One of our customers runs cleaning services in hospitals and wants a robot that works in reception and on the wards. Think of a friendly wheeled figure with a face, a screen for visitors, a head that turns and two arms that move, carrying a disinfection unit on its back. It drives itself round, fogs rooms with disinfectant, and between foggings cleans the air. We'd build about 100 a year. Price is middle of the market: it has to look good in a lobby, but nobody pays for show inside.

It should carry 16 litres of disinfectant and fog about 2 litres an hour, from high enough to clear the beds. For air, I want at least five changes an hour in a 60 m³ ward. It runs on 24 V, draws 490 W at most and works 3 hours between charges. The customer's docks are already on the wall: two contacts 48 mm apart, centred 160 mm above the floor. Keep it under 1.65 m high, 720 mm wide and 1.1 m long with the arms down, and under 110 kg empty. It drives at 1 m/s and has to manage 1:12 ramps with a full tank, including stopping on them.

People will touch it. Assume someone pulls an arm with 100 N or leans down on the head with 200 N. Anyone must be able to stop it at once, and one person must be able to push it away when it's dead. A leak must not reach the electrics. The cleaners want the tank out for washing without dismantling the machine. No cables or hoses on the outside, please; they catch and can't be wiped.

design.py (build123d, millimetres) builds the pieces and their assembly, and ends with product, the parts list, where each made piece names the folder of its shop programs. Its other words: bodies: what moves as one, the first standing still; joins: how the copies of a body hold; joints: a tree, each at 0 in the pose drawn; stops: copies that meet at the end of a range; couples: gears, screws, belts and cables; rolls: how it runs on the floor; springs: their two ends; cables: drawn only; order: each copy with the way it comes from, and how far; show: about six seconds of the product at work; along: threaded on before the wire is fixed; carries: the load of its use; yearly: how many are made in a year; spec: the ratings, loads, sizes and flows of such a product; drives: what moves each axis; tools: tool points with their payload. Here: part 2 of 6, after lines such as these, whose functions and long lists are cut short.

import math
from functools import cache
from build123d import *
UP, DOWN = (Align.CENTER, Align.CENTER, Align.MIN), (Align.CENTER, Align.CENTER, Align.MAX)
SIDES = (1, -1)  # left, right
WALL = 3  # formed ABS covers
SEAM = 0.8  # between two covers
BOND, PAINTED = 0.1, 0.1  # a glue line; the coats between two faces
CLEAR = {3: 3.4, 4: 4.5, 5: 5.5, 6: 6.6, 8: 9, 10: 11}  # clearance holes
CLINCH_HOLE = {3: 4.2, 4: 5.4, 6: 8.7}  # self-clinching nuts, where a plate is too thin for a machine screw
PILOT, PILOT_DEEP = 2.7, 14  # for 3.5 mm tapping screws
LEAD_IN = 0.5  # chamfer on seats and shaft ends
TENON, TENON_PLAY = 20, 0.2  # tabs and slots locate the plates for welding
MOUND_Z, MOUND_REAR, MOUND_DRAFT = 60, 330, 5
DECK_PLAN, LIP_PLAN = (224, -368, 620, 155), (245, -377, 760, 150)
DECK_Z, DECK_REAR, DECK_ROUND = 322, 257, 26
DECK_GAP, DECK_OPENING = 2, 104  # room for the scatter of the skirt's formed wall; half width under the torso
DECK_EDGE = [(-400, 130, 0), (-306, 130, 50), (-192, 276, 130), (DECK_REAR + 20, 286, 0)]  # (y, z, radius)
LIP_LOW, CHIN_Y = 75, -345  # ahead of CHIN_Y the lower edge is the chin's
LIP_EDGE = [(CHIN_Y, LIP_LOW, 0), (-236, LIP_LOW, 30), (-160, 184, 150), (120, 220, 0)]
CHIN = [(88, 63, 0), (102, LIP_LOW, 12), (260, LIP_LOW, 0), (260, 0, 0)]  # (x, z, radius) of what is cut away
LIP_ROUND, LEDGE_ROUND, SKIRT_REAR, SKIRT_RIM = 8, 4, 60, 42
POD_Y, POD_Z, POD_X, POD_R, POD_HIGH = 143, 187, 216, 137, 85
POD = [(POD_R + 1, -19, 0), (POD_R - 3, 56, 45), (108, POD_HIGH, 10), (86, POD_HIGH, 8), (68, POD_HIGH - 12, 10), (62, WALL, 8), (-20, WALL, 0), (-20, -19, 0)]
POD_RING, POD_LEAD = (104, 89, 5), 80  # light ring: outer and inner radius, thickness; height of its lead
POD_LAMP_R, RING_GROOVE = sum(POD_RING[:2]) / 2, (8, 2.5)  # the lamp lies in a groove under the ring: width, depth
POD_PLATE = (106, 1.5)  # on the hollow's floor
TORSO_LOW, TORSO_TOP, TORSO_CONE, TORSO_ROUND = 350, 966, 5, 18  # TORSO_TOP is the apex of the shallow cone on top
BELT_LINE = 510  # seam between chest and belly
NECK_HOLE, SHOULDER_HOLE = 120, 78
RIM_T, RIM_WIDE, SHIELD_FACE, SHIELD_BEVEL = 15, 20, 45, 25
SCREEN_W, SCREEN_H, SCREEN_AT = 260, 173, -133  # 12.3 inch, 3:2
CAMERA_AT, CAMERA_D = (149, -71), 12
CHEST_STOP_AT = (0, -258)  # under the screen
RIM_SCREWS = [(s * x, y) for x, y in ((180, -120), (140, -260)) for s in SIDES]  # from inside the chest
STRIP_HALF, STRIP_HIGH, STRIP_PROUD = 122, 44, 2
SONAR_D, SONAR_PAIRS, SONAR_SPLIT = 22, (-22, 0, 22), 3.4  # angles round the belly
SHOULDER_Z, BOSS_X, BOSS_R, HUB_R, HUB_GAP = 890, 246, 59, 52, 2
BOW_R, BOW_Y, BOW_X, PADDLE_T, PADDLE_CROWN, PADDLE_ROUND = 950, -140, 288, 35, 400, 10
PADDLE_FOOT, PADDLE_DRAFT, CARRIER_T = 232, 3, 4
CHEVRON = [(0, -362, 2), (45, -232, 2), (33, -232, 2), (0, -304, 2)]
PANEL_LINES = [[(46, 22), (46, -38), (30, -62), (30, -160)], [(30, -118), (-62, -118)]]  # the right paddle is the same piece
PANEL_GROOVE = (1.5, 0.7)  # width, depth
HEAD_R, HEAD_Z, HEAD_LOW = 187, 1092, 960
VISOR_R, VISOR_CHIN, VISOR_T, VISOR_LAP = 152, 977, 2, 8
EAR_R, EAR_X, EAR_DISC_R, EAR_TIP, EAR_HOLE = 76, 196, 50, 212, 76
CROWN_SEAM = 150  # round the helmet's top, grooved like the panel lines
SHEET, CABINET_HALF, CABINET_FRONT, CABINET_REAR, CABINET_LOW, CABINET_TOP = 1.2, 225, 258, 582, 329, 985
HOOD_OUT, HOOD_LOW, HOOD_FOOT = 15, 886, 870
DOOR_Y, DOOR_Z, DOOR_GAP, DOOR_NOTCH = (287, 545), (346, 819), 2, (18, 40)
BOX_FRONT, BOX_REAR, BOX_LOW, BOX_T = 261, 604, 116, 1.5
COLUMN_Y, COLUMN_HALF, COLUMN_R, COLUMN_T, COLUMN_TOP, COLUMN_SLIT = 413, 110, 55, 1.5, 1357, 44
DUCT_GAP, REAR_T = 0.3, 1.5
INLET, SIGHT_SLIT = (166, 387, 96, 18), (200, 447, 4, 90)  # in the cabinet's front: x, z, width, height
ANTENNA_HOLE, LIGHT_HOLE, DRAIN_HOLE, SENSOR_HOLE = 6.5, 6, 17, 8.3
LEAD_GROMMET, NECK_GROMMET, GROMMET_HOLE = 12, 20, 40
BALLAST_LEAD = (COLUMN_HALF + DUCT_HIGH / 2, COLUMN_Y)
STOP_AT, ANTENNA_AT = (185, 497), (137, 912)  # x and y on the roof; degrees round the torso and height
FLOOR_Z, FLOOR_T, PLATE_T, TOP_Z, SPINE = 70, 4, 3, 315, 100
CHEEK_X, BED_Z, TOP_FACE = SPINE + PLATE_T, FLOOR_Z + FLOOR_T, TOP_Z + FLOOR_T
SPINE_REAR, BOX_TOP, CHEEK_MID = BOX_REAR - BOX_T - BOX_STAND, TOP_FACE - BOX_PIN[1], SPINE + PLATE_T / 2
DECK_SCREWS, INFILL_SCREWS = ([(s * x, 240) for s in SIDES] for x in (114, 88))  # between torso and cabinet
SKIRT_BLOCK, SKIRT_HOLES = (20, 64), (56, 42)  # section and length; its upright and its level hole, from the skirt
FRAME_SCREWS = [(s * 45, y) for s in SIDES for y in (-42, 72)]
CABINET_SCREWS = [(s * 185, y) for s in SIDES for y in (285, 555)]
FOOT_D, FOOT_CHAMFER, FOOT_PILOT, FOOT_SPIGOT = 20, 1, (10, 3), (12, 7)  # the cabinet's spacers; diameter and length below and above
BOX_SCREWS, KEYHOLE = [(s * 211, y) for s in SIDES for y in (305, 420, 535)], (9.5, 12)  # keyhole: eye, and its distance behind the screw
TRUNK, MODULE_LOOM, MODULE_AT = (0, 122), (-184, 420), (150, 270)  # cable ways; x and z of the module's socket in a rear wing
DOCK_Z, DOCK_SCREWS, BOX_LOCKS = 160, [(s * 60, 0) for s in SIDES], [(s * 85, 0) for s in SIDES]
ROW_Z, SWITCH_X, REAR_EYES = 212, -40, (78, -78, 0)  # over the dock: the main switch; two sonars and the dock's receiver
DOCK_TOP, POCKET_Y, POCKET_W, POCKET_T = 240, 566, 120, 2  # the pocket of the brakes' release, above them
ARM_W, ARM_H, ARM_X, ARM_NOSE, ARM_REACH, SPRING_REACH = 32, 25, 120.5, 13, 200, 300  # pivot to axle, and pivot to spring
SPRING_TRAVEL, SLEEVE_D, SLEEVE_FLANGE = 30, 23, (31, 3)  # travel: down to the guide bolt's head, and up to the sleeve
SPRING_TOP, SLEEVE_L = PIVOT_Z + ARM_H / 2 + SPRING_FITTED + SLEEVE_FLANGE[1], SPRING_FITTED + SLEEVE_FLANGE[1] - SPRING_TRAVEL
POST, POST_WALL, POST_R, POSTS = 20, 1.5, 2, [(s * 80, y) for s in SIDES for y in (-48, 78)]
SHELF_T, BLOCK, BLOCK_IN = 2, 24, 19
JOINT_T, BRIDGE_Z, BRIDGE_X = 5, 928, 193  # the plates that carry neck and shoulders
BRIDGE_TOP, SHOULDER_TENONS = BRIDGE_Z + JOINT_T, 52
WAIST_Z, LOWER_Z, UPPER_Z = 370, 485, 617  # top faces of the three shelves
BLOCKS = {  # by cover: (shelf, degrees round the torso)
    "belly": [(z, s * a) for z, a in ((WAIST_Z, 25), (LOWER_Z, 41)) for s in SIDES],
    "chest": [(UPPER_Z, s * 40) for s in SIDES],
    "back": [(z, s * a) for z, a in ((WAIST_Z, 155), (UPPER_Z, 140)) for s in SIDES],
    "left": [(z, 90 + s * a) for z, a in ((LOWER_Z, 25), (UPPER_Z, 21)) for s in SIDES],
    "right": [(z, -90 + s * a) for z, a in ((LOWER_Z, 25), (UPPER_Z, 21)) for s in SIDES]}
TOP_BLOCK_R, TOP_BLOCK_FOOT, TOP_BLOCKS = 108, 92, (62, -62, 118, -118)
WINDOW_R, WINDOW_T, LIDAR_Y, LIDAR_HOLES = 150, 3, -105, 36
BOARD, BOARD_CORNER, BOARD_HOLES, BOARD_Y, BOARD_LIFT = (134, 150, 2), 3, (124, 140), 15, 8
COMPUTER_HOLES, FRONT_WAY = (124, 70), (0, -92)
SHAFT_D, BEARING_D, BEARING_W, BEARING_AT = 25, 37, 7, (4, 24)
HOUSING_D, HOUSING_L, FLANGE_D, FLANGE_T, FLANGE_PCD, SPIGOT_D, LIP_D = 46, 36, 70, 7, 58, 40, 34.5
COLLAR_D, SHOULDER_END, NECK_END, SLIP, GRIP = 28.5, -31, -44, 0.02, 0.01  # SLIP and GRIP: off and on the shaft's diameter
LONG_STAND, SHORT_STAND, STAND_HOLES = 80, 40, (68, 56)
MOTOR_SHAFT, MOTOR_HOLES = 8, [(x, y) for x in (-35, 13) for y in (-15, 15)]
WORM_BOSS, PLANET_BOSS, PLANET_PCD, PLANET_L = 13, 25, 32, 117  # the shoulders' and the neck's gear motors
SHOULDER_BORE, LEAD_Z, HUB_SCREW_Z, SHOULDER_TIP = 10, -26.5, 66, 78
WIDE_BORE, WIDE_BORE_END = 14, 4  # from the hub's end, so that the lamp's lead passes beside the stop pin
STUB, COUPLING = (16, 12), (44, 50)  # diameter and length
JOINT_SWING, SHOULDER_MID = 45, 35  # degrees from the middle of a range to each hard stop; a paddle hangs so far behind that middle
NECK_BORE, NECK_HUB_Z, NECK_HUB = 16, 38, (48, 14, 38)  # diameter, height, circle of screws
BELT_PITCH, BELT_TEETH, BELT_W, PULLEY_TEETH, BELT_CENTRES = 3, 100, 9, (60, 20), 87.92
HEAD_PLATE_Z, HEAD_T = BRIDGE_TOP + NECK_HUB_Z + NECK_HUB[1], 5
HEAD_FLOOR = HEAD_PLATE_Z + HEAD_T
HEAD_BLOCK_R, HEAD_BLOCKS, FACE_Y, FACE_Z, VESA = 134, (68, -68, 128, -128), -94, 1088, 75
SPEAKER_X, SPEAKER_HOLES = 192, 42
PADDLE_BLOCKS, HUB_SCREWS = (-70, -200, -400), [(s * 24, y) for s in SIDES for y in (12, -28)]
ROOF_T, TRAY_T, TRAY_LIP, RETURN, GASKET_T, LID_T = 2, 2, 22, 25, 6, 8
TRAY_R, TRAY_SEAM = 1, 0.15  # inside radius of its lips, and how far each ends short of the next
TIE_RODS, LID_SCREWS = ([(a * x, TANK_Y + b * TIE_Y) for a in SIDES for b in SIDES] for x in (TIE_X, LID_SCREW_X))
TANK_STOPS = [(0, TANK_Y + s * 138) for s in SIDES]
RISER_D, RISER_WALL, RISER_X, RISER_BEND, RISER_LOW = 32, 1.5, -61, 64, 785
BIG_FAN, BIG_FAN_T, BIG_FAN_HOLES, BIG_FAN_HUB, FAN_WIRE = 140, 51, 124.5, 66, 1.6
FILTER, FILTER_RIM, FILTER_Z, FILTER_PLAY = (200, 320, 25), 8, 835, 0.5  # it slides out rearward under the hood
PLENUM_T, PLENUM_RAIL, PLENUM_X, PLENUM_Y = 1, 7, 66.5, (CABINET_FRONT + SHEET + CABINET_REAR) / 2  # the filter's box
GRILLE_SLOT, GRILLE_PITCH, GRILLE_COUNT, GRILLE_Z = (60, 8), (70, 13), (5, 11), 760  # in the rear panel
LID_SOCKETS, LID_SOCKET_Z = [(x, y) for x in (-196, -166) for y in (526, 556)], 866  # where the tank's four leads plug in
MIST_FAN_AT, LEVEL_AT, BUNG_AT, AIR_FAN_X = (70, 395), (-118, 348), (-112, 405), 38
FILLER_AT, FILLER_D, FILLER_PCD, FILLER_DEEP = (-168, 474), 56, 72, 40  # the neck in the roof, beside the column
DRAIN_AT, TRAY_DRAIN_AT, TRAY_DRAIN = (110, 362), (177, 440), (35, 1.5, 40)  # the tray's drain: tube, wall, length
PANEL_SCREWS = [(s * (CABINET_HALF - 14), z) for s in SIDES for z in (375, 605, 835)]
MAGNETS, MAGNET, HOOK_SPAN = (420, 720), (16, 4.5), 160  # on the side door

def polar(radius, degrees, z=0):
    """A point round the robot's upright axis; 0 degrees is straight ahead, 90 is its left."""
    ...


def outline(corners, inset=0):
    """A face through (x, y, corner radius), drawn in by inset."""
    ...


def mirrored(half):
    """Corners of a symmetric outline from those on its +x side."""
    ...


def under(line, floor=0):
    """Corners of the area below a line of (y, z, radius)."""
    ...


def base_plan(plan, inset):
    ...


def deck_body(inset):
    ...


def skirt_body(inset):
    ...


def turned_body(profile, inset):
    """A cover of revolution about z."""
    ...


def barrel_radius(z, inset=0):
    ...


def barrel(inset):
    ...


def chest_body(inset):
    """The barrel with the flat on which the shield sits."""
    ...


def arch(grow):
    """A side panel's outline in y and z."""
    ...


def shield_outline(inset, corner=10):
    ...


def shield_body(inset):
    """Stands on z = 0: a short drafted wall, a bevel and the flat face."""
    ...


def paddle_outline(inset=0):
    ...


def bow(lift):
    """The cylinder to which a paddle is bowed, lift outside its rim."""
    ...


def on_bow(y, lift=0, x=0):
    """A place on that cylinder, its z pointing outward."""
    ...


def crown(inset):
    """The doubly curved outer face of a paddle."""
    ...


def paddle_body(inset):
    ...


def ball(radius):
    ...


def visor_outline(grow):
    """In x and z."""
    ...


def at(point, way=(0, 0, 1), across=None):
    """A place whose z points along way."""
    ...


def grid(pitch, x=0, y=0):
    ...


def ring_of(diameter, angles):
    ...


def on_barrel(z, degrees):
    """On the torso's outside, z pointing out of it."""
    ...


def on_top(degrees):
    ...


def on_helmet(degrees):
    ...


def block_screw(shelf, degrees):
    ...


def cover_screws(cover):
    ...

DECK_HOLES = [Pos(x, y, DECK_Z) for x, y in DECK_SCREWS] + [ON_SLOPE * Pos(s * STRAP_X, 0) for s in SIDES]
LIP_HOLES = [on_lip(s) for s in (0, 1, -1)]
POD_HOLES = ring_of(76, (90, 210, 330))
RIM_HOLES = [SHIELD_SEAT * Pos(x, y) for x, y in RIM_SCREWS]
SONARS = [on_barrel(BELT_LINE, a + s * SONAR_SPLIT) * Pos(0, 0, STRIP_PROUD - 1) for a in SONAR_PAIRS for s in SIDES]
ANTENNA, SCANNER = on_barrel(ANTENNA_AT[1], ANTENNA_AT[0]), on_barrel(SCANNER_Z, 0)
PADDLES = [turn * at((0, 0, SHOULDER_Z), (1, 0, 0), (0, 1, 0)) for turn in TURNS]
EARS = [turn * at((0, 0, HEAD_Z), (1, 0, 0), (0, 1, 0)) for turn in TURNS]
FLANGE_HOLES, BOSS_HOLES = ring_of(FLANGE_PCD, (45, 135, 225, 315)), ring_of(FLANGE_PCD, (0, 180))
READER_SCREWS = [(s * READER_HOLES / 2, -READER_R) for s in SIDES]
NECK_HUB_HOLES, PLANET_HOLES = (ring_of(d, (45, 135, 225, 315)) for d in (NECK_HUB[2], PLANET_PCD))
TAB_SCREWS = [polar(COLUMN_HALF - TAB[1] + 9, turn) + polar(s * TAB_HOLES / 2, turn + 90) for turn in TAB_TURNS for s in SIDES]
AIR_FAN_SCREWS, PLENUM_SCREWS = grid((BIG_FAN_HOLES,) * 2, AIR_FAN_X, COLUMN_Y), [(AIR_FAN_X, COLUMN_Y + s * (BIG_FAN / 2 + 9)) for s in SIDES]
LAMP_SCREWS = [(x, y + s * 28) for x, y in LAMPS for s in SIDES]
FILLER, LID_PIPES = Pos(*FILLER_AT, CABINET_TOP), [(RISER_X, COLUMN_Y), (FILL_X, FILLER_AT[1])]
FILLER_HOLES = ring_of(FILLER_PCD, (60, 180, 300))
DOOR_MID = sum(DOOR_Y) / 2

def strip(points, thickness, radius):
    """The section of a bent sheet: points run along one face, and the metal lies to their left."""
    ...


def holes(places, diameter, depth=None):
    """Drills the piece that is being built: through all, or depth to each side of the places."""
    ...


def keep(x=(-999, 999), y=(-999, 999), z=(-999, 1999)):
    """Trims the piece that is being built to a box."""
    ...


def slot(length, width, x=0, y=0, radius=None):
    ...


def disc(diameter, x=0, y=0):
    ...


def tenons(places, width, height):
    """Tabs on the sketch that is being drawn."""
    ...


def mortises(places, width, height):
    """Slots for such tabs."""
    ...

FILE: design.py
def make_bump_sleeve():
    """The spring holds its flange under the bracket; it guides the spring and stops the arm."""
    with BuildPart() as sleeve:
        Cylinder(SLEEVE_D / 2, SLEEVE_L, align=DOWN)
        chamfer(sleeve.edges().group_by(Axis.Z)[0], LEAD_IN)
        Cylinder(SLEEVE_FLANGE[0] / 2, SLEEVE_FLANGE[1], align=DOWN)
        holes([(0, 0)], CLEAR[8])
    return sleeve.part


def swing_angle(behind, above):
    """The angle at which the arm's upper or lower face meets a point so far behind and above its pivot."""
    return round(math.degrees(math.atan2(above, behind) - math.asin(math.copysign(ARM_H / 2, above) / math.hypot(behind, above))), 2)


SWING_RANGE = [swing_angle(SPRING_REACH + 6, -ARM_H / 2 - SPRING_TRAVEL), swing_angle(SPRING_REACH + SLEEVE_D / 2 - LEAD_IN, ARM_H / 2 + SPRING_TRAVEL)]


# ---------------------------------------------------------------- covers of the base

def deck_opening():
    """Under the torso and open to the rear, so that the deck slides off forward."""
    return outline(mirrored([(DECK_OPENING, -66, 10), (DECK_OPENING, DECK_REAR + 30, 0)]))


def make_deck():
    with BuildPart() as deck:
        add(deck_body(0))
        with BuildSketch(Plane.YZ):
            add(outline(under(DECK_EDGE)))
        extrude(amount=300, both=True, mode=Mode.SUBTRACT)
        keep(y=(-999, DECK_REAR))
        add(deck_body(WALL), mode=Mode.SUBTRACT)
        extrude(deck_opening(), amount=400, mode=Mode.SUBTRACT)
        holes(DECK_HOLES, CLEAR[4], 8)
    return deck.part


def make_deck_infill():
    """Closes that opening behind the lidar's window."""
    with BuildPart() as infill:
        with BuildSketch():
            add(outline(mirrored([(DECK_OPENING - SEAM, 108, 0), (DECK_OPENING - SEAM, DECK_REAR, 2)])))
            Circle(WINDOW_R - WINDOW_T, mode=Mode.SUBTRACT)
        extrude(amount=WALL)
        holes(INFILL_SCREWS, CLEAR[4])
    return infill.part


def skirt_edge():
    """What is trimmed off below the lip and round the pods, in y and z."""
    with BuildSketch() as face:
        add(outline(under(LIP_EDGE)))
        add(disc(2 * POD_R + 5, POD_Y, POD_Z))
    return face.sketch


def make_skirt():
    with BuildPart() as skirt:
        add(skirt_body(0))
        keep(y=(-999, SKIRT_REAR))
        with BuildSketch(Plane.YZ):
            add(skirt_edge())
        extrude(amount=300, both=True, mode=Mode.SUBTRACT)
        with BuildSketch(Plane.XZ.offset(-CHIN_Y - WALL)):
            add(outline(mirrored(CHIN)))
        extrude(amount=60, mode=Mode.SUBTRACT)
        add(skirt_body(WALL), mode=Mode.SUBTRACT)
        extrude(base_plan(DECK_PLAN, SKIRT_RIM), amount=400, mode=Mode.SUBTRACT)  # open under the deck
        holes(LIP_HOLES, SENSOR_HOLE, 8)
    return skirt.part


def make_skirt_block():
    """Bonded inside the skirt, and screwed down on the floor plate or back against a front wing."""
    side, length = SKIRT_BLOCK
    with BuildPart() as block:
        with BuildSketch(Plane.YZ):
            Polygon((BOND, 0), (length, 0), (length, side), (BOND + side * math.tan(math.radians(MOUND_DRAFT)), side), align=None)
        extrude(amount=side / 2, both=True)
        holes([(0, SKIRT_HOLES[0]), at((0, SKIRT_HOLES[1], side / 2), (1, 0, 0))], CLEAR[4])
    return block.part


def make_wheel_pod():
    with BuildPart() as pod:
        add(turned_body(POD, 0))
        keep(z=(0, 999))
        add(turned_body(POD, WALL), mode=Mode.SUBTRACT)
        holes(POD_HOLES, CLEAR[4])
        holes([(0, POD_LAMP_R)], LIGHT_HOLE)  # for the lamp's lead
    return pod.part


def make_pod_plate():
    """Spreads the screws' hold over the hollow's floor, where the sheet is drawn thinnest."""
    with BuildPart() as plate:
        Cylinder(POD_PLATE[0] / 2, POD_PLATE[1], align=UP)
        holes(POD_HOLES, CLEAR[4])
    return plate.part


def make_light_ring():
    with BuildPart() as ring:
        Cylinder(POD_RING[0], POD_RING[2], align=UP)
        holes([(0, 0)], 2 * POD_RING[1])
        with BuildSketch():
            Circle(POD_LAMP_R + RING_GROOVE[0] / 2)
            Circle(POD_LAMP_R - RING_GROOVE[0] / 2, mode=Mode.SUBTRACT)
        extrude(amount=RING_GROOVE[1], mode=Mode.SUBTRACT)
    return ring.part


def make_lower_box():
    half, high = CABINET_HALF, BOX_TOP - 2 * BOX_T
    with BuildPart() as box:
        with BuildSketch(Plane.XY.offset(BOX_LOW)):
            add(strip([(half, BOX_FRONT), (half, BOX_REAR), (-half, BOX_REAR), (-half, BOX_FRONT)], BOX_T, BOX_T))
        extrude(amount=high - BOX_LOW)
        with BuildSketch(Plane.XZ.offset(-BOX_SCREWS[0][1] + 30)):
            add(strip([(half, high - 5), (half, BOX_TOP), (half - RETURN, BOX_TOP)], BOX_T, BOX_T))
            mirror(about=Plane.YZ)
        extrude(amount=BOX_SCREWS[0][1] - BOX_SCREWS[2][1] - 60)
        holes([at((0, POD_Y, POD_Z), (1, 0, 0))], 2 * POD_R + 5)
        holes([(x, y, BOX_TOP) for x, y in BOX_SCREWS], 4.2, 3)
        with BuildSketch(Plane.XZ.offset(-BOX_REAR)):  # round the dock's contacts, the brakes' release, the switch and the sensors
            add(slot(103, 33, 0, DOCK_Z, 2))
            add(slot(POCKET_W - 10, 2 * (high - DOCK_TOP - POCKET_T), 0, high, 8))
            for diameter, z, row in ((CLEAR[4], DOCK_Z, [x for x, _ in BOX_LOCKS]), (30, ROW_Z, [SWITCH_X]), (25, ROW_Z, REAR_EYES)):
                with Locations(*[(x, z) for x in row]):
                    Circle(diameter / 2)
        extrude(amount=5, mode=Mode.SUBTRACT)
    return box.part


# ---------------------------------------------------------------- torso frame: welded

def make_foot_plate():
    with BuildPart() as plate:
        extrude(slot(200, 154, 0, BOARD_Y, 8), amount=FLOOR_T)
        extrude(slot(130, 76, 0, BOARD_Y, 16), amount=FLOOR_T, mode=Mode.SUBTRACT)
        holes(FRAME_SCREWS, CLEAR[6])
        holes(POSTS, 7)  # vents of the posts
    return plate.part


POST_L = BRIDGE_Z - TOP_FACE - FLOOR_T


def make_post():
    with BuildPart() as post:
        with BuildSketch():
            RectangleRounded(POST, POST, POST_R)
            RectangleRounded(POST - 2 * POST_WALL, POST - 2 * POST_WALL, POST_R - POST_WALL, mode=Mode.SUBTRACT)
        extrude(amount=POST_L)
    return post.part


def shelf(z, plan):
    """A plate threaded on the posts, with an arm out to each block that stands on it; the welding jig's ledges set its height."""
    angles = [a for places in BLOCKS.values() for level, a in places if level == z]
    with BuildPart() as plate:
        with BuildSketch():
            add(plan)
            for a in angles:
                with Locations(Rot(0, 0, a)):
                    RectangleRounded(BLOCK, 9 - block_screw(z, 0).Y, 5, align=(Align.CENTER, Align.MAX))
            with Locations(*POSTS):
                RectangleRounded(POST + 0.4, POST + 0.4, POST_R, mode=Mode.SUBTRACT)
        extrude(amount=-SHELF_T)
        holes([block_screw(z, a) for a in angles], CLINCH_HOLE[4])
        holes([TRUNK], GROMMET_HOLE)
    return plate.part


def shelf_plan():
    return outline(mirrored([(112, -122, 40), (112, 110, 20), (30, 150, 20)]))


def make_waist_plate():
    with BuildPart() as plate:
        add(shelf(WAIST_Z, disc(2 * barrel_radius(WAIST_Z, WALL) - 16)))
        holes(FRAME_SCREWS, 16)  # the key reaches the foot's screws
        holes(grid((LIDAR_HOLES,) * 2, 0, LIDAR_Y), CLEAR[3])
        holes([(0, LIDAR_Y)], 12)
        holes([(0, BOARD_Y)], 80)
        holes([(s * 112, BOARD_Y) for s in SIDES], 56)
    return plate.part


def make_lower_shelf():
    with BuildPart() as plate:
        add(shelf(LOWER_Z, shelf_plan()))
        holes(grid(BOARD_HOLES, 0, BOARD_Y), CLINCH_HOLE[3])
        holes([(0, BOARD_Y)], 100)
        holes([FRONT_WAY], GROMMET_HOLE)
    return plate.part


def make_upper_shelf():
    with BuildPart() as plate:
        add(shelf(UPPER_Z, shelf_plan()))
        holes(grid(COMPUTER_HOLES, 0, BOARD_Y), CLINCH_HOLE[4])
        holes([(0, BOARD_Y)], 80)
        holes([FRONT_WAY], GROMMET_HOLE)
    return plate.part


def joint_seat():
    """Spigot hole and tapped holes for a bearing housing and its encoder, in the plate that is being built."""
    holes([(0, 0)], SPIGOT_D + 0.3)
    holes(FLANGE_HOLES, 4)
    holes(READER_SCREWS, 3)


def make_shoulder_bridge():
    with BuildPart() as plate:
        with BuildSketch():
            add(outline(mirrored([(100, -72, 20), (BRIDGE_X, -50, 4), (BRIDGE_X, 50, 4), (96, 100, 20), (42, 134, 10)])))
            mortises(grid((2 * BRIDGE_X - JOINT_T, SHOULDER_TENONS)), JOINT_T, TENON)
        extrude(amount=-JOINT_T)
        joint_seat()
        holes(grid(STAND_HOLES[::-1], 0, BELT_CENTRES), 4)
        holes([top_block_screw(a) for a in TOP_BLOCKS], 4)
        holes([(s * 64, 0) for s in SIDES], 40)
        holes([(s * 132, 0) for s in SIDES], 56)
        holes([(0, BELT_CENTRES)], 48)
    return plate.part


def make_shoulder_cheek():
    top = BRIDGE_Z - SHOULDER_Z
    with BuildPart() as plate:
        with BuildSketch():
            add(outline(mirrored([(26, -62, 6), (46, -36, 10), (46, top, 0)])))
            tenons([(s * SHOULDER_TENONS / 2, top + JOINT_T / 2) for s in SIDES], TENON, JOINT_T)
        extrude(amount=-JOINT_T)
        joint_seat()
        holes(grid(STAND_HOLES), 4)
    return plate.part


def shell_block(z):
    """Stands on a shelf; a cover is bonded or screwed to its curved face."""
    screw = block_screw(z, 0)
    with BuildPart() as block:
        with Locations(screw + (0, 7, 0)):
            Box(BLOCK, 50, BLOCK, align=(Align.CENTER, Align.MAX, Align.MIN))
        fillet(block.edges().filter_by(Axis.Z).group_by(Axis.Y)[-1], 5)
        add(barrel(WALL + BOND), mode=Mode.INTERSECT)
        holes([screw], CLEAR[4])
        holes([on_barrel(z + BLOCK / 2, 0)], PILOT, 15)
    return block.part


def make_waist_block():
    return shell_block(WAIST_Z)


def make_lower_block():
    return shell_block(LOWER_Z)


def make_upper_block():
    return shell_block(UPPER_Z)


def top_block_screw(degrees):
    return polar(TOP_BLOCK_FOOT, degrees, BRIDGE_TOP)


TOP_BLOCK_SEAT = 8


def make_top_block():
    with BuildPart() as block:
        with BuildSketch(Plane.XY.offset(BRIDGE_TOP)):
            with Locations((0, -(TOP_BLOCK_R + TOP_BLOCK_FOOT) / 2)):
                SlotCenterToCenter(TOP_BLOCK_R - TOP_BLOCK_FOOT, 14, rotation=90)
        extrude(amount=30)
        add(barrel(WALL + BOND), mode=Mode.INTERSECT)
        holes([top_block_screw(0)], CLEAR[4])
        holes([top_block_screw(0) + (0, 0, TOP_BLOCK_SEAT + 30)], 8.5, 30)
        holes([on_top(0)], PILOT, 15)
    return block.part


WINDOW_LOW, WINDOW_GAP = DECK_Z + 1, 1
WINDOW_HIGH = WAIST_Z - SHELF_T - BOND - WINDOW_LOW


def make_lidar_window():
    """The dark waist between deck and torso; it lets infrared through."""
    with BuildPart() as window:
        with Locations((0, 0, WINDOW_LOW)):
            Cylinder(WINDOW_R, WINDOW_HIGH, align=UP)
        holes([(0, 0)], 2 * (WINDOW_R - WINDOW_T))
        with Locations((0, WINDOW_R, WINDOW_LOW)):
            Box(WINDOW_GAP, 20, 200, mode=Mode.SUBTRACT)
    return window.part


def make_control_board():
    with BuildPart() as board:
        extrude(slot(*BOARD[:2], radius=BOARD_CORNER), amount=BOARD[2])
        holes(grid(BOARD_HOLES), 3.2)
    return board.part


# ---------------------------------------------------------------- torso covers

def strip_window(grow=0.5):
    """For the sensor strip's plug, in x and z."""
    return slot(2 * STRIP_HALF - 14 + 2 * grow, STRIP_HIGH - 14 + 2 * grow, 0, BELT_LINE)


def chest_window():
    """Behind the shield, in x and z."""
    return outline(mirrored([(70, 690, 30), (158, 860, 60), (158, 920, 15)]))


def barrel_half(body, y, z):
    """The front or back wall between the side panels."""
    with BuildPart() as shell:
        add(body(0))
        keep(y=y, z=z)
        add(body(WALL), mode=Mode.SUBTRACT)
        with BuildSketch(Plane.YZ):
            add(arch(SEAM / 2))
        extrude(amount=300, both=True, mode=Mode.SUBTRACT)
    return shell.part


def neck_and_shoulder_holes():
    holes([(0, 0, TORSO_TOP)], NECK_HOLE, 40)
    holes([at((0, 0, SHOULDER_Z), (1, 0, 0))], SHOULDER_HOLE)


def make_chest_shell():
    with BuildPart() as shell:
        add(barrel_half(chest_body, (-999, -SEAM / 2), (BELT_LINE + SEAM / 2, 999)))
        neck_and_shoulder_holes()
        with BuildSketch(Plane.XZ.offset(60)):
            add(chest_window())
            add(strip_window())
        extrude(amount=250, mode=Mode.SUBTRACT)
        holes([on_top(a) for a in TOP_BLOCKS[:2]], CLEAR[4], 8)
        holes(RIM_HOLES, 4, 8)
        holes([SCANNER], SENSOR_HOLE, 8)
    return shell.part


def make_belly_panel():
    with BuildPart() as shell:
        add(barrel_half(barrel, (-999, 0), (TORSO_LOW, BELT_LINE - SEAM / 2)))
        with BuildSketch(Plane.XZ):
            add(strip_window())
        extrude(amount=300, mode=Mode.SUBTRACT)
    return shell.part


def back_vents():
    with BuildSketch() as vents:
        with Locations((0, 556), (0, 776)):
            with GridLocations(90, 16, 2, 3):
                SlotOverall(70, 7)
    return vents.sketch


def make_back_shell():
    with BuildPart() as shell:
        add(barrel_half(barrel, (SEAM / 2, 999), (TORSO_LOW, 999)))
        neck_and_shoulder_holes()
        with BuildSketch(Plane.XZ):
            add(back_vents())
        extrude(amount=-300, mode=Mode.SUBTRACT)
        holes(cover_screws("back") + [on_top(a) for a in TOP_BLOCKS[2:]], CLEAR[4], 8)
        holes([ANTENNA], ANTENNA_HOLE, 8)
    return shell.part


def make_side_panel():
    with BuildPart() as shell:
        with BuildSketch(Plane.YZ):
            add(arch(-SEAM / 2))
        extrude(amount=300)
        keep(z=(TORSO_LOW, 999))
        add(barrel(0), mode=Mode.INTERSECT)
        add(barrel(WALL), mode=Mode.SUBTRACT)
        holes(cover_screws("left"), CLEAR[4], 8)
    return shell.part


def make_sensor_strip():
    with BuildPart() as plug:
        with BuildSketch(Plane.XZ):
            add(strip_window(0))
        extrude(amount=300)
        add(barrel(9), mode=Mode.SUBTRACT)
    with BuildPart() as band:
        with BuildSketch(Plane.XZ):
            add(slot(2 * STRIP_HALF, STRIP_HIGH, 0, BELT_LINE))
        extrude(amount=300)
        add(barrel(-BOND), mode=Mode.SUBTRACT)
        add(plug.part)
        add(barrel(-STRIP_PROUD), mode=Mode.INTERSECT)
        holes(SONARS, SONAR_D + 0.2, 20)
    return band.part


RIM_PILOT = 12


def make_shield_rim():
    with BuildPart() as rim:
        with BuildSketch():
            add(shield_outline(0, 16))
            add(shield_outline(RIM_WIDE), mode=Mode.SUBTRACT)
        extrude(amount=RIM_T)
        holes(RIM_SCREWS, PILOT, RIM_PILOT)
    return rim.part


def screen_window():
    return slot(SCREEN_W, SCREEN_H, 0, SCREEN_AT, 3.5)


def make_chest_shield():
    with BuildPart() as shield:
        add(shield_body(0))
        keep(z=(0, 99))
        add(shield_body(WALL), mode=Mode.SUBTRACT)
        extrude(screen_window(), amount=99, mode=Mode.SUBTRACT)
        holes([CAMERA_AT], CAMERA_D)
        holes([CHEST_STOP_AT], 16.2)
    return shield.part


# ---------------------------------------------------------------- neck and shoulder joints

BORE_CLIP, SHAFT_CLIP = (39, 1.6, 1.5), (23.9, 1.3, 1.2)  # grooves to DIN 472 and DIN 471: diameter, width, ring
BEARING_TOP = BEARING_AT[1] + BEARING_W
SPIGOT_L, SPACER, SPACER_STEP = 2.5, (BEARING_D - 1, SHAFT_D + 0.1, BEARING_AT[1] - BEARING_AT[0] - BEARING_W), 1  # spacer: outside, bore, length


def radial(z, degrees, radius=SHAFT_D / 2):
    """On a joint's shaft or hub, pointing out of it; 0 degrees is the joint's +x."""
    way = Vector(1, 0, 0).rotate(Axis.Z, degrees)
    return at(way * radius + (0, 0, z), way)


# Hard stops run in a slot of the housing: at the neck the head of a screw, at a shoulder a hardened pin through both walls of the shaft.
# A hand of 100 N at the paddle's tip puts 2.1 kN on that pin, and bends it with 360 MPa.
LIMIT_Z, LIMIT_HEAD, LIMIT_SLOT, LIMIT_FLOOR = (BEARING_AT[0] + BEARING_TOP) / 2, 8.5, 9, 13.5
STOP_PIN, STOP_PIN_TIP, STOP_PIN_HOLE = (8, 35), 23.5, 7.98  # diameter and length; radius of its outer end; an undersize reamer, for a firm press
LIMIT_ENDS = [radial(LIMIT_Z, 90 + s * (JOINT_SWING - math.degrees((LIMIT_SLOT - LIMIT_HEAD) / HOUSING_D)), HOUSING_D / 2) for s in SIDES]


def make_bearing_housing():
    with BuildPart() as housing:
        Cylinder(SPIGOT_D / 2, SPIGOT_L, align=DOWN)
        Cylinder(FLANGE_D / 2, FLANGE_T, align=UP)
        Cylinder(HOUSING_D / 2, HOUSING_L, align=UP)
        holes([(0, 0)], LIP_D)
        holes([(0, 0, HOUSING_L)], BEARING_D, HOUSING_L - BEARING_AT[0])  # H7 for two 6805 bearings
        holes([(0, 0, BEARING_TOP + BORE_CLIP[1] / 2)], BORE_CLIP[0], BORE_CLIP[1] / 2)
        chamfer(housing.edges().group_by(Axis.Z)[-1] + housing.edges().group_by(Axis.Z)[0].sort_by(SortBy.RADIUS)[-1:], LEAD_IN)
        holes(FLANGE_HOLES, CLEAR[4])
        holes(BOSS_HOLES, 4)
        holes(LIMIT_ENDS, LIMIT_SLOT, 8)
        with Locations((0, LIMIT_FLOOR, LIMIT_Z)):
            Box(HOUSING_D, HOUSING_D, LIMIT_SLOT, align=(Align.CENTER, Align.MIN, Align.CENTER), mode=Mode.SUBTRACT)
    return housing.part


def make_bearing_spacer():
    """Between the inner rings, so that no press force goes through the balls. The small hole takes the neck's screw, the large one a shoulder's pin."""
    with BuildPart() as spacer:
        Cylinder(COLLAR_D / 2, SPACER[2])
        Cylinder(SPACER[0] / 2, SPACER[2] - 2 * SPACER_STEP)
        holes([(0, 0)], SPACER[1])
        holes([radial(0, 0, SPACER[0] / 2)], CLEAR[5], 10)
        holes([radial(0, 180, SPACER[0] / 2)], CLEAR[8], 10)
    return spacer.part


def joint_shaft(end, collar_top, tip, bore):
    """k5 under the bearings, which are pressed on before it goes into the housing; a slip fit at both ends."""
    groove = BEARING_AT[0] - SHAFT_CLIP[1]
    with BuildPart() as shaft:
        for low, high, d in ((end, groove, SHAFT_D - SLIP), (groove, BEARING_AT[0], SHAFT_CLIP[0]), (BEARING_AT[0], BEARING_TOP, SHAFT_D + GRIP), (BEARING_TOP, collar_top, COLLAR_D), (collar_top, tip, SHAFT_D - SLIP)):
            with Locations((0, 0, low)):
                Cylinder(d / 2, high - low, align=UP)
        chamfer(shaft.edges().group_by(Axis.Z)[0] + shaft.edges().group_by(Axis.Z)[-1], LEAD_IN)
        holes([(0, 0)], bore)
    return shaft.part


HUB_SEAT = BOSS_X + HUB_GAP - BRIDGE_X
LEAD_HOLE, HUB_TURNS = radial(LEAD_Z, -90), (270 - SHOULDER_MID, 270 + SHOULDER_MID)  # two screws from below draw the hub against the shaft
SHAFT_TURNS = sorted({a - s * SHOULDER_MID for a in HUB_TURNS for s in SIDES})  # the shaft's three threads: two for each side
NECK_SCREW, NECK_TIP = radial(NECK_HUB_Z + NECK_HUB[1] / 2, 90), NECK_HUB_Z + NECK_HUB[1] - 2.5
LEAD_HOLE_D, NECK_MOUTH = 5.5, 1.5  # NECK_MOUTH: chamfer that spares the cables


def make_shoulder_shaft():
    with BuildPart() as shaft:
        add(joint_shaft(SHOULDER_END, HUB_SEAT, SHOULDER_TIP, SHOULDER_BORE))
        with Locations((0, 0, SHOULDER_END)):
            Cylinder((STUB[0] - SLIP) / 2, STUB[1], align=DOWN)
        chamfer(shaft.edges().group_by(Axis.Z)[0], LEAD_IN)
        holes([(0, 0)], SHOULDER_BORE)
        holes([(0, 0, SHOULDER_TIP)], WIDE_BORE, SHOULDER_TIP - WIDE_BORE_END)
        holes([radial(HUB_SCREW_Z, a) for a in SHAFT_TURNS], 6, 8)
        holes([radial(LIMIT_Z, 90)], STOP_PIN_HOLE)
        holes([LEAD_HOLE], LEAD_HOLE_D, 10)  # the lead of the paddle's lamp leaves here
    return shaft.part


def make_neck_shaft():
    with BuildPart() as shaft:
        add(joint_shaft(NECK_END, NECK_HUB_Z, NECK_TIP, NECK_BORE))
        chamfer(shaft.edges().filter_by(GeomType.CIRCLE).group_by(SortBy.RADIUS)[0], NECK_MOUTH)
        holes([NECK_SCREW], 4, 7)  # a cross screw draws the hub against the shaft
        holes([radial(LIMIT_Z, 90)], 5, 7)
    return shaft.part


def make_motor_plate():
    """Centres a shoulder's motor by its boss."""
    with BuildPart() as plate:
        extrude(slot(STAND_HOLES[1] + 22, STAND_HOLES[0] + 14, -4, 0, 6), amount=PLATE_T)
        holes([(0, 0)], WORM_BOSS + 0.2)
        holes(MOTOR_HOLES + grid(STAND_HOLES[::-1]), CLEAR[4])
    return plate.part


def make_neck_plate():
    """Carries the neck's motor; its slots tighten the belt."""
    with BuildPart() as plate:
        with BuildSketch():
            RectangleRounded(STAND_HOLES[0] + 18, STAND_HOLES[1] + 16, 6)
            with Locations(*grid(STAND_HOLES)):
                SlotCenterToCenter(2, CLEAR[4], mode=Mode.SUBTRACT)
        extrude(amount=PLATE_T)
        holes([(0, 0)], PLANET_BOSS + 0.2)
        holes(PLANET_HOLES, CLEAR[4])
    return plate.part


BOSS_SEAT, BOSS_RIM = 10, 205  # on top the rim ends short of a feather edge


def make_shoulder_boss():
    """In a paddle's frame; its rim follows the torso."""
    foot = BRIDGE_X + FLANGE_T
    with BuildPart() as boss:
        with Locations((0, 0, BOSS_RIM)):
            Cylinder(BOSS_R, BOSS_X - BOSS_RIM, align=UP)
        fillet(boss.edges().group_by(Axis.Z)[-1], 5)
        holes([(0, 0, foot)], 2 * BOSS_R - 5, BOSS_X - foot - WALL)
        add(barrel(-0.5).moved(PADDLES[0].inverse()), mode=Mode.SUBTRACT)
        with Locations(*[(x, y, foot) for x, y in BOSS_HOLES]):
            Cylinder(5.5, BOSS_X - foot, align=UP)
        holes(BOSS_HOLES, CLEAR[4])
        holes([(x, y, BOSS_X) for x, y in BOSS_HOLES], 7.8, BOSS_X - foot - BOSS_SEAT)
        holes([(0, 0)], COLLAR_D + 2)
    return boss.part


HUB_SCREW_SEAT = 26

def make_paddle_hub():
    foot = BOSS_X + HUB_GAP
    with BuildPart() as hub:
        with Locations((0, 0, foot)):
            Cylinder(HUB_R, 50, align=UP)
        add(bow(-CARRIER_T - 0.04), mode=Mode.INTERSECT)  # room for the steps of the printed layers
        fillet(hub.edges().filter_by(lambda e: e.length > 200), 3)
        holes([(0, 0)], SHAFT_D + 0.2)
        holes([(x, y, foot) for x, y in ring_of(70, (0, 60, 120, 180, 270))], 18, 11)
        holes([radial(BRIDGE_X + HUB_SCREW_Z, a, HUB_R) for a in HUB_TURNS], CLEAR[6], HUB_R)
        holes([radial(BRIDGE_X + HUB_SCREW_Z, a, HUB_R) for a in HUB_TURNS], 11, HUB_R - HUB_SCREW_SEAT)
        holes([on_bow(y, 0, x) for x, y in HUB_SCREWS], PILOT, 18)
    return hub.part


CARRIER_INSET, CARRIER_WAY = 4, 10


def make_paddle_carrier():
    """The dark inner cover."""
    with BuildPart() as blank:
        with BuildSketch(Plane.XY.offset(PADDLE_FOOT - 20)):
            add(paddle_outline(CARRIER_INSET))
        extrude(amount=120)
        add(bow(0), mode=Mode.INTERSECT)
    with BuildPart() as carrier:
        thicken(blank.faces().sort_by(SortBy.AREA)[-1], -CARRIER_T)
        holes([on_bow(y, 0, x) for x, y in HUB_SCREWS] + [on_bow(y) for y in PADDLE_BLOCKS], 4, 8)
        holes([on_bow(0)], CARRIER_WAY, 8)  # for the lamp's lead
    return carrier.part


def chevron(inset=0):
    return outline(mirrored(CHEVRON), inset)


def make_paddle():
    with BuildPart() as grooves:
        with BuildSketch(Plane.XY.offset(BOW_X)):
            for a, b in (pair for line in PANEL_LINES for pair in zip(line, line[1:])):
                SlotCenterPoint((Vector(a) + Vector(b)) / 2, b, PANEL_GROOVE[0])
        extrude(amount=2 * PADDLE_T)
        add(crown(PANEL_GROOVE[1]), mode=Mode.SUBTRACT)
    with BuildPart() as paddle:
        add(paddle_body(0))
        add(bow(BOND), mode=Mode.SUBTRACT)
        add(paddle_body(WALL), mode=Mode.SUBTRACT)
        extrude(chevron(), amount=400, mode=Mode.SUBTRACT)
        add(grooves.part, mode=Mode.SUBTRACT)
    return paddle.part


def make_paddle_block():
    """Bonded under the crown; drawn on the bow's crest, and turned about its axis into place."""
    with BuildPart() as block:
        with Locations(on_bow(BOW_Y)):
            Cylinder(8, PADDLE_T, align=UP)
        add(crown(WALL + BOND), mode=Mode.INTERSECT)
        holes([on_bow(BOW_Y)], PILOT, PILOT_DEEP)
    return block.part


def make_chevron_lens():
    with BuildPart() as lens:
        extrude(chevron(0.3), amount=400)
        add(crown(0), mode=Mode.INTERSECT)
        add(crown(WALL + 1), mode=Mode.SUBTRACT)
    with BuildPart() as flange:
        extrude(outline(mirrored([(0, CHEVRON[0][1] - 12, 6), (CHEVRON[1][0] + 6, CHEVRON[1][1] + 4, 4)])), amount=400)
        add(crown(WALL + BOND), mode=Mode.INTERSECT)
        add(crown(WALL + 2), mode=Mode.SUBTRACT)
        add(lens.part)
    return flange.part


# ---------------------------------------------------------------- head

def make_neck_hub():
    with BuildPart() as hub:
        Cylinder(NECK_HUB[0] / 2, NECK_HUB[1], align=UP)
        holes([(0, 0)], SHAFT_D)
        chamfer(hub.edges().filter_by(GeomType.CIRCLE), LEAD_IN)
        holes(NECK_HUB_HOLES, 4)
        holes([radial(NECK_HUB[1] / 2, 90, NECK_HUB[0] / 2)], CLEAR[4], 16)
    return hub.part


def make_head_frame():
    """Arms out to the helmet's blocks, and an upright for the face display."""
    top = FACE_Z - HEAD_PLATE_Z
    with BuildPart() as frame:
        with BuildSketch():
            Circle(80)
            for a in HEAD_BLOCKS:
                with Locations(Rot(0, 0, a)):
                    RectangleRounded(BLOCK, HEAD_BLOCK_R + 9, 5, align=(Align.CENTER, Align.MAX))
        extrude(amount=HEAD_T)
        with BuildSketch(Plane.YZ):
            add(strip([(FACE_Y, top + VESA / 2 + 10), (FACE_Y, 0), (-10, 0)], HEAD_T, HEAD_T))
        extrude(amount=VESA / 2 + 10, both=True)
        holes([(0, 0)], NECK_GROMMET)
        holes(NECK_HUB_HOLES, CLEAR[4])
        holes([polar(HEAD_BLOCK_R, a) for a in HEAD_BLOCKS], CLINCH_HOLE[4])
        holes([at((x, FACE_Y, z), (0, 1, 0)) for x, z in grid((VESA, VESA), 0, top)], CLEAR[4], HEAD_T + 1)  # VESA 75
        holes([at((0, FACE_Y, top), (0, 1, 0))], 60, HEAD_T + 1)
    return frame.part


def make_head_block():
    screw = polar(HEAD_BLOCK_R, 0, HEAD_FLOOR)
    with BuildPart() as block:
        with Locations(screw + (0, 7, 0)):
            Box(BLOCK, 50, BLOCK, align=(Align.CENTER, Align.MAX, Align.MIN))
        fillet(block.edges().filter_by(Axis.Z).group_by(Axis.Y)[-1], 5)
        add(ball(HEAD_R - WALL - BOND), mode=Mode.INTERSECT)
        holes([screw], CLEAR[4])
        holes([on_helmet(0)], PILOT, 15)
    return block.part


CROWN_FLOOR = HEAD_Z + math.sqrt(HEAD_R**2 - (CROWN_SEAM / 2) ** 2) - PANEL_GROOVE[1]


def helmet_half(y):
    with BuildPart() as shell:
        add(ball(HEAD_R))
        keep(y=y, z=(HEAD_LOW, 1999))
        add(ball(HEAD_R - WALL), mode=Mode.SUBTRACT)
        holes(EARS[:1], EAR_HOLE)
        with BuildSketch(Plane.XY.offset(CROWN_FLOOR)):
            Circle((CROWN_SEAM + PANEL_GROOVE[0]) / 2)
            Circle((CROWN_SEAM - PANEL_GROOVE[0]) / 2, mode=Mode.SUBTRACT)
        extrude(amount=WALL, mode=Mode.SUBTRACT)
    return shell.part


def make_helmet_front():
    with BuildPart() as shell:
        add(helmet_half((-999, -SEAM / 4)))
        with BuildSketch(Plane.XZ):
            add(visor_outline(0))
        extrude(amount=300, mode=Mode.SUBTRACT)
    return shell.part


def make_helmet_back():
    with BuildPart() as shell:
        add(helmet_half((SEAM / 4, 999)))
        holes([on_helmet(a) for a in HEAD_BLOCKS[2:]], CLEAR[4], 8)
    return shell.part


VISOR_OUT, VISOR_RIM = HEAD_R - WALL - BOND, -91


def make_visor():
    with BuildPart() as visor:
        add(ball(VISOR_OUT))
        keep(y=(-999, VISOR_RIM), z=(VISOR_CHIN - VISOR_LAP, 1999))
        add(ball(VISOR_OUT - VISOR_T), mode=Mode.SUBTRACT)
    return visor.part


def make_ear_ring():
    """A diffuser that carries the loudspeaker and snaps into the helmet's hole; z runs out from the head's middle."""
    rim, hole = math.sqrt(HEAD_R**2 - EAR_R**2), EAR_HOLE / 2
    seat, catch = math.sqrt((HEAD_R + BOND) ** 2 - (EAR_R - 2.5) ** 2), math.sqrt((HEAD_R - WALL) ** 2 - hole**2) - 0.3
    with BuildPart() as ring:
        with BuildSketch(Plane.XZ):
            add(outline([(EAR_R, rim + BOND, 0), (EAR_R, rim + 11, 6), (EAR_DISC_R + 2, EAR_X, 0), (EAR_DISC_R - 5, EAR_X, 0), (EAR_DISC_R - 5, SPEAKER_X, 0), (24.2, SPEAKER_X, 0),
                         (24.2, SPEAKER_X - 3, 0), (EAR_DISC_R + 8, SPEAKER_X - 3, 0), (EAR_R - 2.5, rim + 9, 4), (EAR_R - 2.5, seat, 0)]))
        revolve(axis=Axis.Z)
        for a in range(39, 360, 90):  # snap arms; the barb's back slopes, so that the ear can be prised off
            with BuildSketch(Plane.XZ.rotated((0, 0, a))):
                Polygon((hole - 1.6, SPEAKER_X - 2), (hole - 1.6, catch - 3.4), (hole - 0.4, catch - 3.4), (hole + 0.8, catch - 1), (hole + 0.8, catch - 0.5), (hole - 0.1, catch + 0.3),
                        (hole - 0.1, SPEAKER_X - 2), align=None)
            revolve(axis=Axis.Z, revolution_arc=12)
        for a in [*range(7, 360, 90), *range(55, 360, 90)]:  # stiff guides between them take the side loads
            with BuildSketch(Plane.XZ.rotated((0, 0, a))):
                Polygon((hole - 3.5, SPEAKER_X - 2), (hole - 2.5, catch - 1), (hole - 0.8, catch - 1), (hole - 0.1, catch), (hole - 0.1, SPEAKER_X - 2), align=None)
            revolve(axis=Axis.Z, revolution_arc=28)
        with Locations(*[(x, y, SPEAKER_X) for x, y in grid((SPEAKER_HOLES,) * 2)]):
            Cylinder(3.5, 6.5, align=DOWN)
        holes(grid((SPEAKER_HOLES,) * 2), 2.2)
    return ring.part


def make_ear_disc():
    step = EAR_X + 9
    with BuildPart() as cap:
        with BuildSketch(Plane.XZ):
            add(outline([(EAR_DISC_R, EAR_X + BOND, 0), (EAR_DISC_R, step, 5), (33, step, 0), (33, EAR_TIP, 4), (0, EAR_TIP, 0), (0, EAR_TIP - 2, 0), (31, EAR_TIP - 2, 2),
                         (31, step - 2, 0), (EAR_DISC_R - 3, step - 2, 3), (EAR_DISC_R - 3, EAR_X + BOND, 0)]))
        revolve(axis=Axis.Z)
        with BuildSketch(Plane.XY.offset(EAR_X)):  # sound slots round the middle
            for a in range(10, 360, 90):
                SlotArc(Edge.make_circle(36, start_angle=a, end_angle=a + 70), 3)
        extrude(amount=20, mode=Mode.SUBTRACT)
    return cap.part


# ---------------------------------------------------------------- cabinet

BEND_R = 2  # inside radius of the cabinet's corners


def door_outline(inset):
    return slot(DOOR_Y[1] - DOOR_Y[0] - 2 * inset, DOOR_Z[1] - DOOR_Z[0] - 2 * inset, DOOR_MID, sum(DOOR_Z) / 2, 6 - inset)


def make_cabinet_wall():
    """Front and sides in one, with a return flange at each rear edge."""
    half, rear, flat = CABINET_HALF, CABINET_REAR, CABINET_REAR - BEND_R - SHEET
    with BuildPart() as wall:
        with BuildSketch(Plane.XY.offset(CABINET_LOW)):
            add(strip([(RETURN - half, rear), (-half, rear), (-half, CABINET_FRONT), (half, CABINET_FRONT), (half, rear), (half - RETURN, rear)], SHEET, BEND_R))
        extrude(amount=CABINET_TOP - CABINET_LOW)
        with Locations((0, flat, HOOD_FOOT - 8)):
            Box(3 * half, 50, 200, align=(Align.CENTER, Align.MIN, Align.MIN), mode=Mode.SUBTRACT)
        with BuildSketch(Plane.YZ.offset(half - SHEET), Plane.YZ.offset(-half)):  # cheeks of the hood
            add(outline([(flat, HOOD_FOOT - 4, 0), (rear + HOOD_OUT, HOOD_LOW, 3), (rear + HOOD_OUT, CABINET_TOP, 3), (flat, CABINET_TOP, 0)]))
        extrude(amount=SHEET)
        with BuildSketch(Plane.YZ):
            add(door_outline(0))
        extrude(amount=half, mode=Mode.SUBTRACT)
        with BuildSketch(Plane.XZ.offset(-CABINET_FRONT)):
            for s in SIDES:
                add(slot(*INLET[2:], s * INLET[0], INLET[1], 5))
            add(slot(*SIGHT_SLIT[2:], *SIGHT_SLIT[:2], 1.5))
        extrude(amount=-SHEET, mode=Mode.SUBTRACT)
        holes([at((x, rear, z), (0, 1, 0)) for x, z in PANEL_SCREWS], CLINCH_HOLE[4], 3)
    return wall.part


def make_cabinet_roof():
    rear = CABINET_REAR + HOOD_OUT
    with BuildPart() as roof:
        with BuildSketch(Plane.YZ):
            add(strip([(CABINET_REAR, HOOD_FOOT), (rear, HOOD_LOW), (rear, CABINET_TOP), (CABINET_FRONT + SHEET, CABINET_TOP)], ROOF_T, BEND_R))
        extrude(amount=CABINET_HALF - SHEET, both=True)
        chamfer(roof.edges().filter_by(Axis.Z).group_by(Axis.Y)[0], BEND_R)
        holes([(RISER_X, COLUMN_Y)], GROMMET_HOLE)
        holes([(AIR_FAN_X, COLUMN_Y)], BIG_FAN - 4)
        holes(AIR_FAN_SCREWS + PLENUM_SCREWS, CLINCH_HOLE[4])
        holes([p + (0, COLUMN_Y, 0) for p in TAB_SCREWS], CLINCH_HOLE[4])
        holes(LAMP_SCREWS, CLINCH_HOLE[3])
        holes([STOP_AT], 16.2)
        holes([BALLAST_LEAD], LEAD_GROMMET)
        holes([FILLER_AT], FILLER_D + 1)
        holes([FILLER * Pos(x, y) for x, y in FILLER_HOLES], CLINCH_HOLE[4])
    return roof.part


def make_drip_tray():
    """The cabinet's floor. Its lips meet edge to edge."""
    half, front, rear, top = CABINET_HALF - SHEET, CABINET_FRONT + SHEET, CABINET_REAR - SHEET, CABINET_LOW + TRAY_LIP
    corner, short = TRAY_R + TRAY_T, TRAY_T + TRAY_SEAM
    with BuildPart() as tray:
        with BuildSketch(Plane.XZ.offset(-front - corner)):
            add(strip([(-half, top), (-half, CABINET_LOW), (half, CABINET_LOW), (half, top)], TRAY_T, TRAY_R))
        extrude(amount=front - rear + 2 * corner)
        with BuildSketch(Plane.YZ):
            add(strip([(front, top), (front, CABINET_LOW), (rear, CABINET_LOW), (rear, top)], TRAY_T, TRAY_R))
        extrude(amount=half - corner, both=True)
        with BuildSketch(Plane((0, (front + rear) / 2, top))):  # above their bends the lips run on into the corners
            with GridLocations(2 * half - TRAY_T, 0, 2, 1):
                Rectangle(TRAY_T, rear - front - 2 * short)
            with GridLocations(0, rear - front - TRAY_T, 1, 2):
                Rectangle(2 * (half - short), TRAY_T)
        extrude(amount=corner - TRAY_LIP)
        holes(TIE_RODS + TANK_STOPS, CLINCH_HOLE[6])
        holes(CABINET_SCREWS, FOOT_SPIGOT[0] + TENON_PLAY)
        holes([TRAY_DRAIN_AT], TRAY_DRAIN[0] + TENON_PLAY)
        holes([MODULE_LOOM], 25.3)  # gland M25
    return tray.part


def make_tray_drain():
    """Flush with the tray's floor; its hose leads a leak past the switchgear."""
    with BuildPart() as tube:
        Cylinder(TRAY_DRAIN[0] / 2, TRAY_DRAIN[2], align=DOWN)
        holes([(0, 0)], TRAY_DRAIN[0] - 2 * TRAY_DRAIN[1])
    return tube.part


FOOT_HIGH, FOOT_BORE = CABINET_LOW - TOP_FACE, ((CLEAR[6], 1.5), (6, 13), (5, 15))  # mouth, thread and core hole: diameter, depth


def make_cabinet_spacer():
    """A foot welded into the tray."""
    with BuildPart() as foot:
        Cylinder(FOOT_PILOT[0] / 2, FOOT_PILOT[1], align=DOWN)
        Cylinder(FOOT_SPIGOT[0] / 2, FOOT_HIGH + FOOT_SPIGOT[1], align=UP)
        chamfer(foot.edges().group_by(Axis.Z)[0] + foot.edges().group_by(Axis.Z)[-1], FOOT_CHAMFER)
        Cylinder(FOOT_D / 2, FOOT_HIGH, align=UP)
        for diameter, depth in FOOT_BORE:
            holes([(0, 0, -FOOT_PILOT[1])], diameter, depth)
    return foot.part


def make_rear_panel():
    """With the air's inlet, a window on the tank's level and a way to the drain tap."""
    with BuildPart() as panel:
        with BuildSketch(Plane.XZ):
            add(outline(mirrored([(CABINET_HALF - 4, CABINET_LOW + 1, 4), (CABINET_HALF - 4, HOOD_FOOT - 4, 4)])))
            add(slot(10, 220, -60, 500, 4), mode=Mode.SUBTRACT)
            add(slot(50, 56, DRAIN_AT[0], DRAIN_AT[1] + 14, 10), mode=Mode.SUBTRACT)
            with Locations((0, GRILLE_Z)):
                with GridLocations(*GRILLE_PITCH, *GRILLE_COUNT):
                    SlotOverall(*GRILLE_SLOT, mode=Mode.SUBTRACT)
            with Locations(*PANEL_SCREWS):
                Circle(CLEAR[4] / 2, mode=Mode.SUBTRACT)
        extrude(amount=-REAR_T)
    return panel.part


def make_side_door():
    with BuildPart() as door:
        with BuildSketch(Plane.YZ):
            add(door_outline(DOOR_GAP))
            add(slot(2 * DOOR_NOTCH[0], DOOR_NOTCH[1], DOOR_Y[1] - DOOR_GAP, DOOR_Z[1] - DOOR_NOTCH[1], 12), mode=Mode.SUBTRACT)  # finger notch
        extrude(amount=-SHEET)
    return door.part


def make_door_hook():
    """Hangs the door on the tray's lip, whose outer top edge is the origin."""
    back = -TRAY_T - 0.8
    with BuildPart() as hook:
        with BuildSketch(Plane.XZ):
            add(outline([(0, 0, 0), (0, 26, 0), (-11, 12, 3), (-11, -8, 2), (back - 2, -8, 1), (back, -3, 0), (back, 0, 0)]))
        extrude(amount=PLATE_T / 2, both=True)
    return hook.part


MAGNET_IN = 15


def make_door_stop():
    """Spot welded behind the opening's edge, which is at y = 0."""
    span = MAGNETS[1] - MAGNETS[0]
    with BuildPart() as stop:
        with BuildSketch(Plane.YZ):
            add(slot(42, span + 50, -7, 0, 3))
            add(slot(42, span - 50, -28, 0, 8), mode=Mode.SUBTRACT)
            with Locations((-MAGNET_IN, span / 2), (-MAGNET_IN, -span / 2)):
                Circle(MAGNET[0] / 2 + BOND, mode=Mode.SUBTRACT)
        extrude(amount=-PLATE_T)
    return stop.part


def make_socket_bracket():
    """Spot welded inside the right wall."""
    wall, (x, rear), front = SHEET - CABINET_HALF, LID_SOCKETS[-1], LID_SOCKETS[0][1]
    with BuildPart() as bracket:
        with BuildSketch(Plane.XZ.offset(-(front + rear) / 2)):
            add(strip([(wall, LID_SOCKET_Z + RETURN), (wall, LID_SOCKET_Z), (x + 15, LID_SOCKET_Z)], ROOF_T, BEND_R))
        extrude(amount=rear - front, both=True)
        fillet(bracket.edges().filter_by(Axis.Z).group_by(Axis.X)[-1], 8)
        holes(LID_SOCKETS, 16.2)
    return bracket.part


PLENUM_LEAD = at((PLENUM_X - FILTER[0] / 2 - FILTER_PLAY - PLENUM_T, 310, 952), (-1, 0, 0), (0, 1, 0))
PLENUM_CLEAR = {18: [BALLAST_LEAD], 9: [(p.X, p.Y + COLUMN_Y) for p in TAB_SCREWS[:4]]}  # round the roof's grommet, and round the nuts of the column's feet
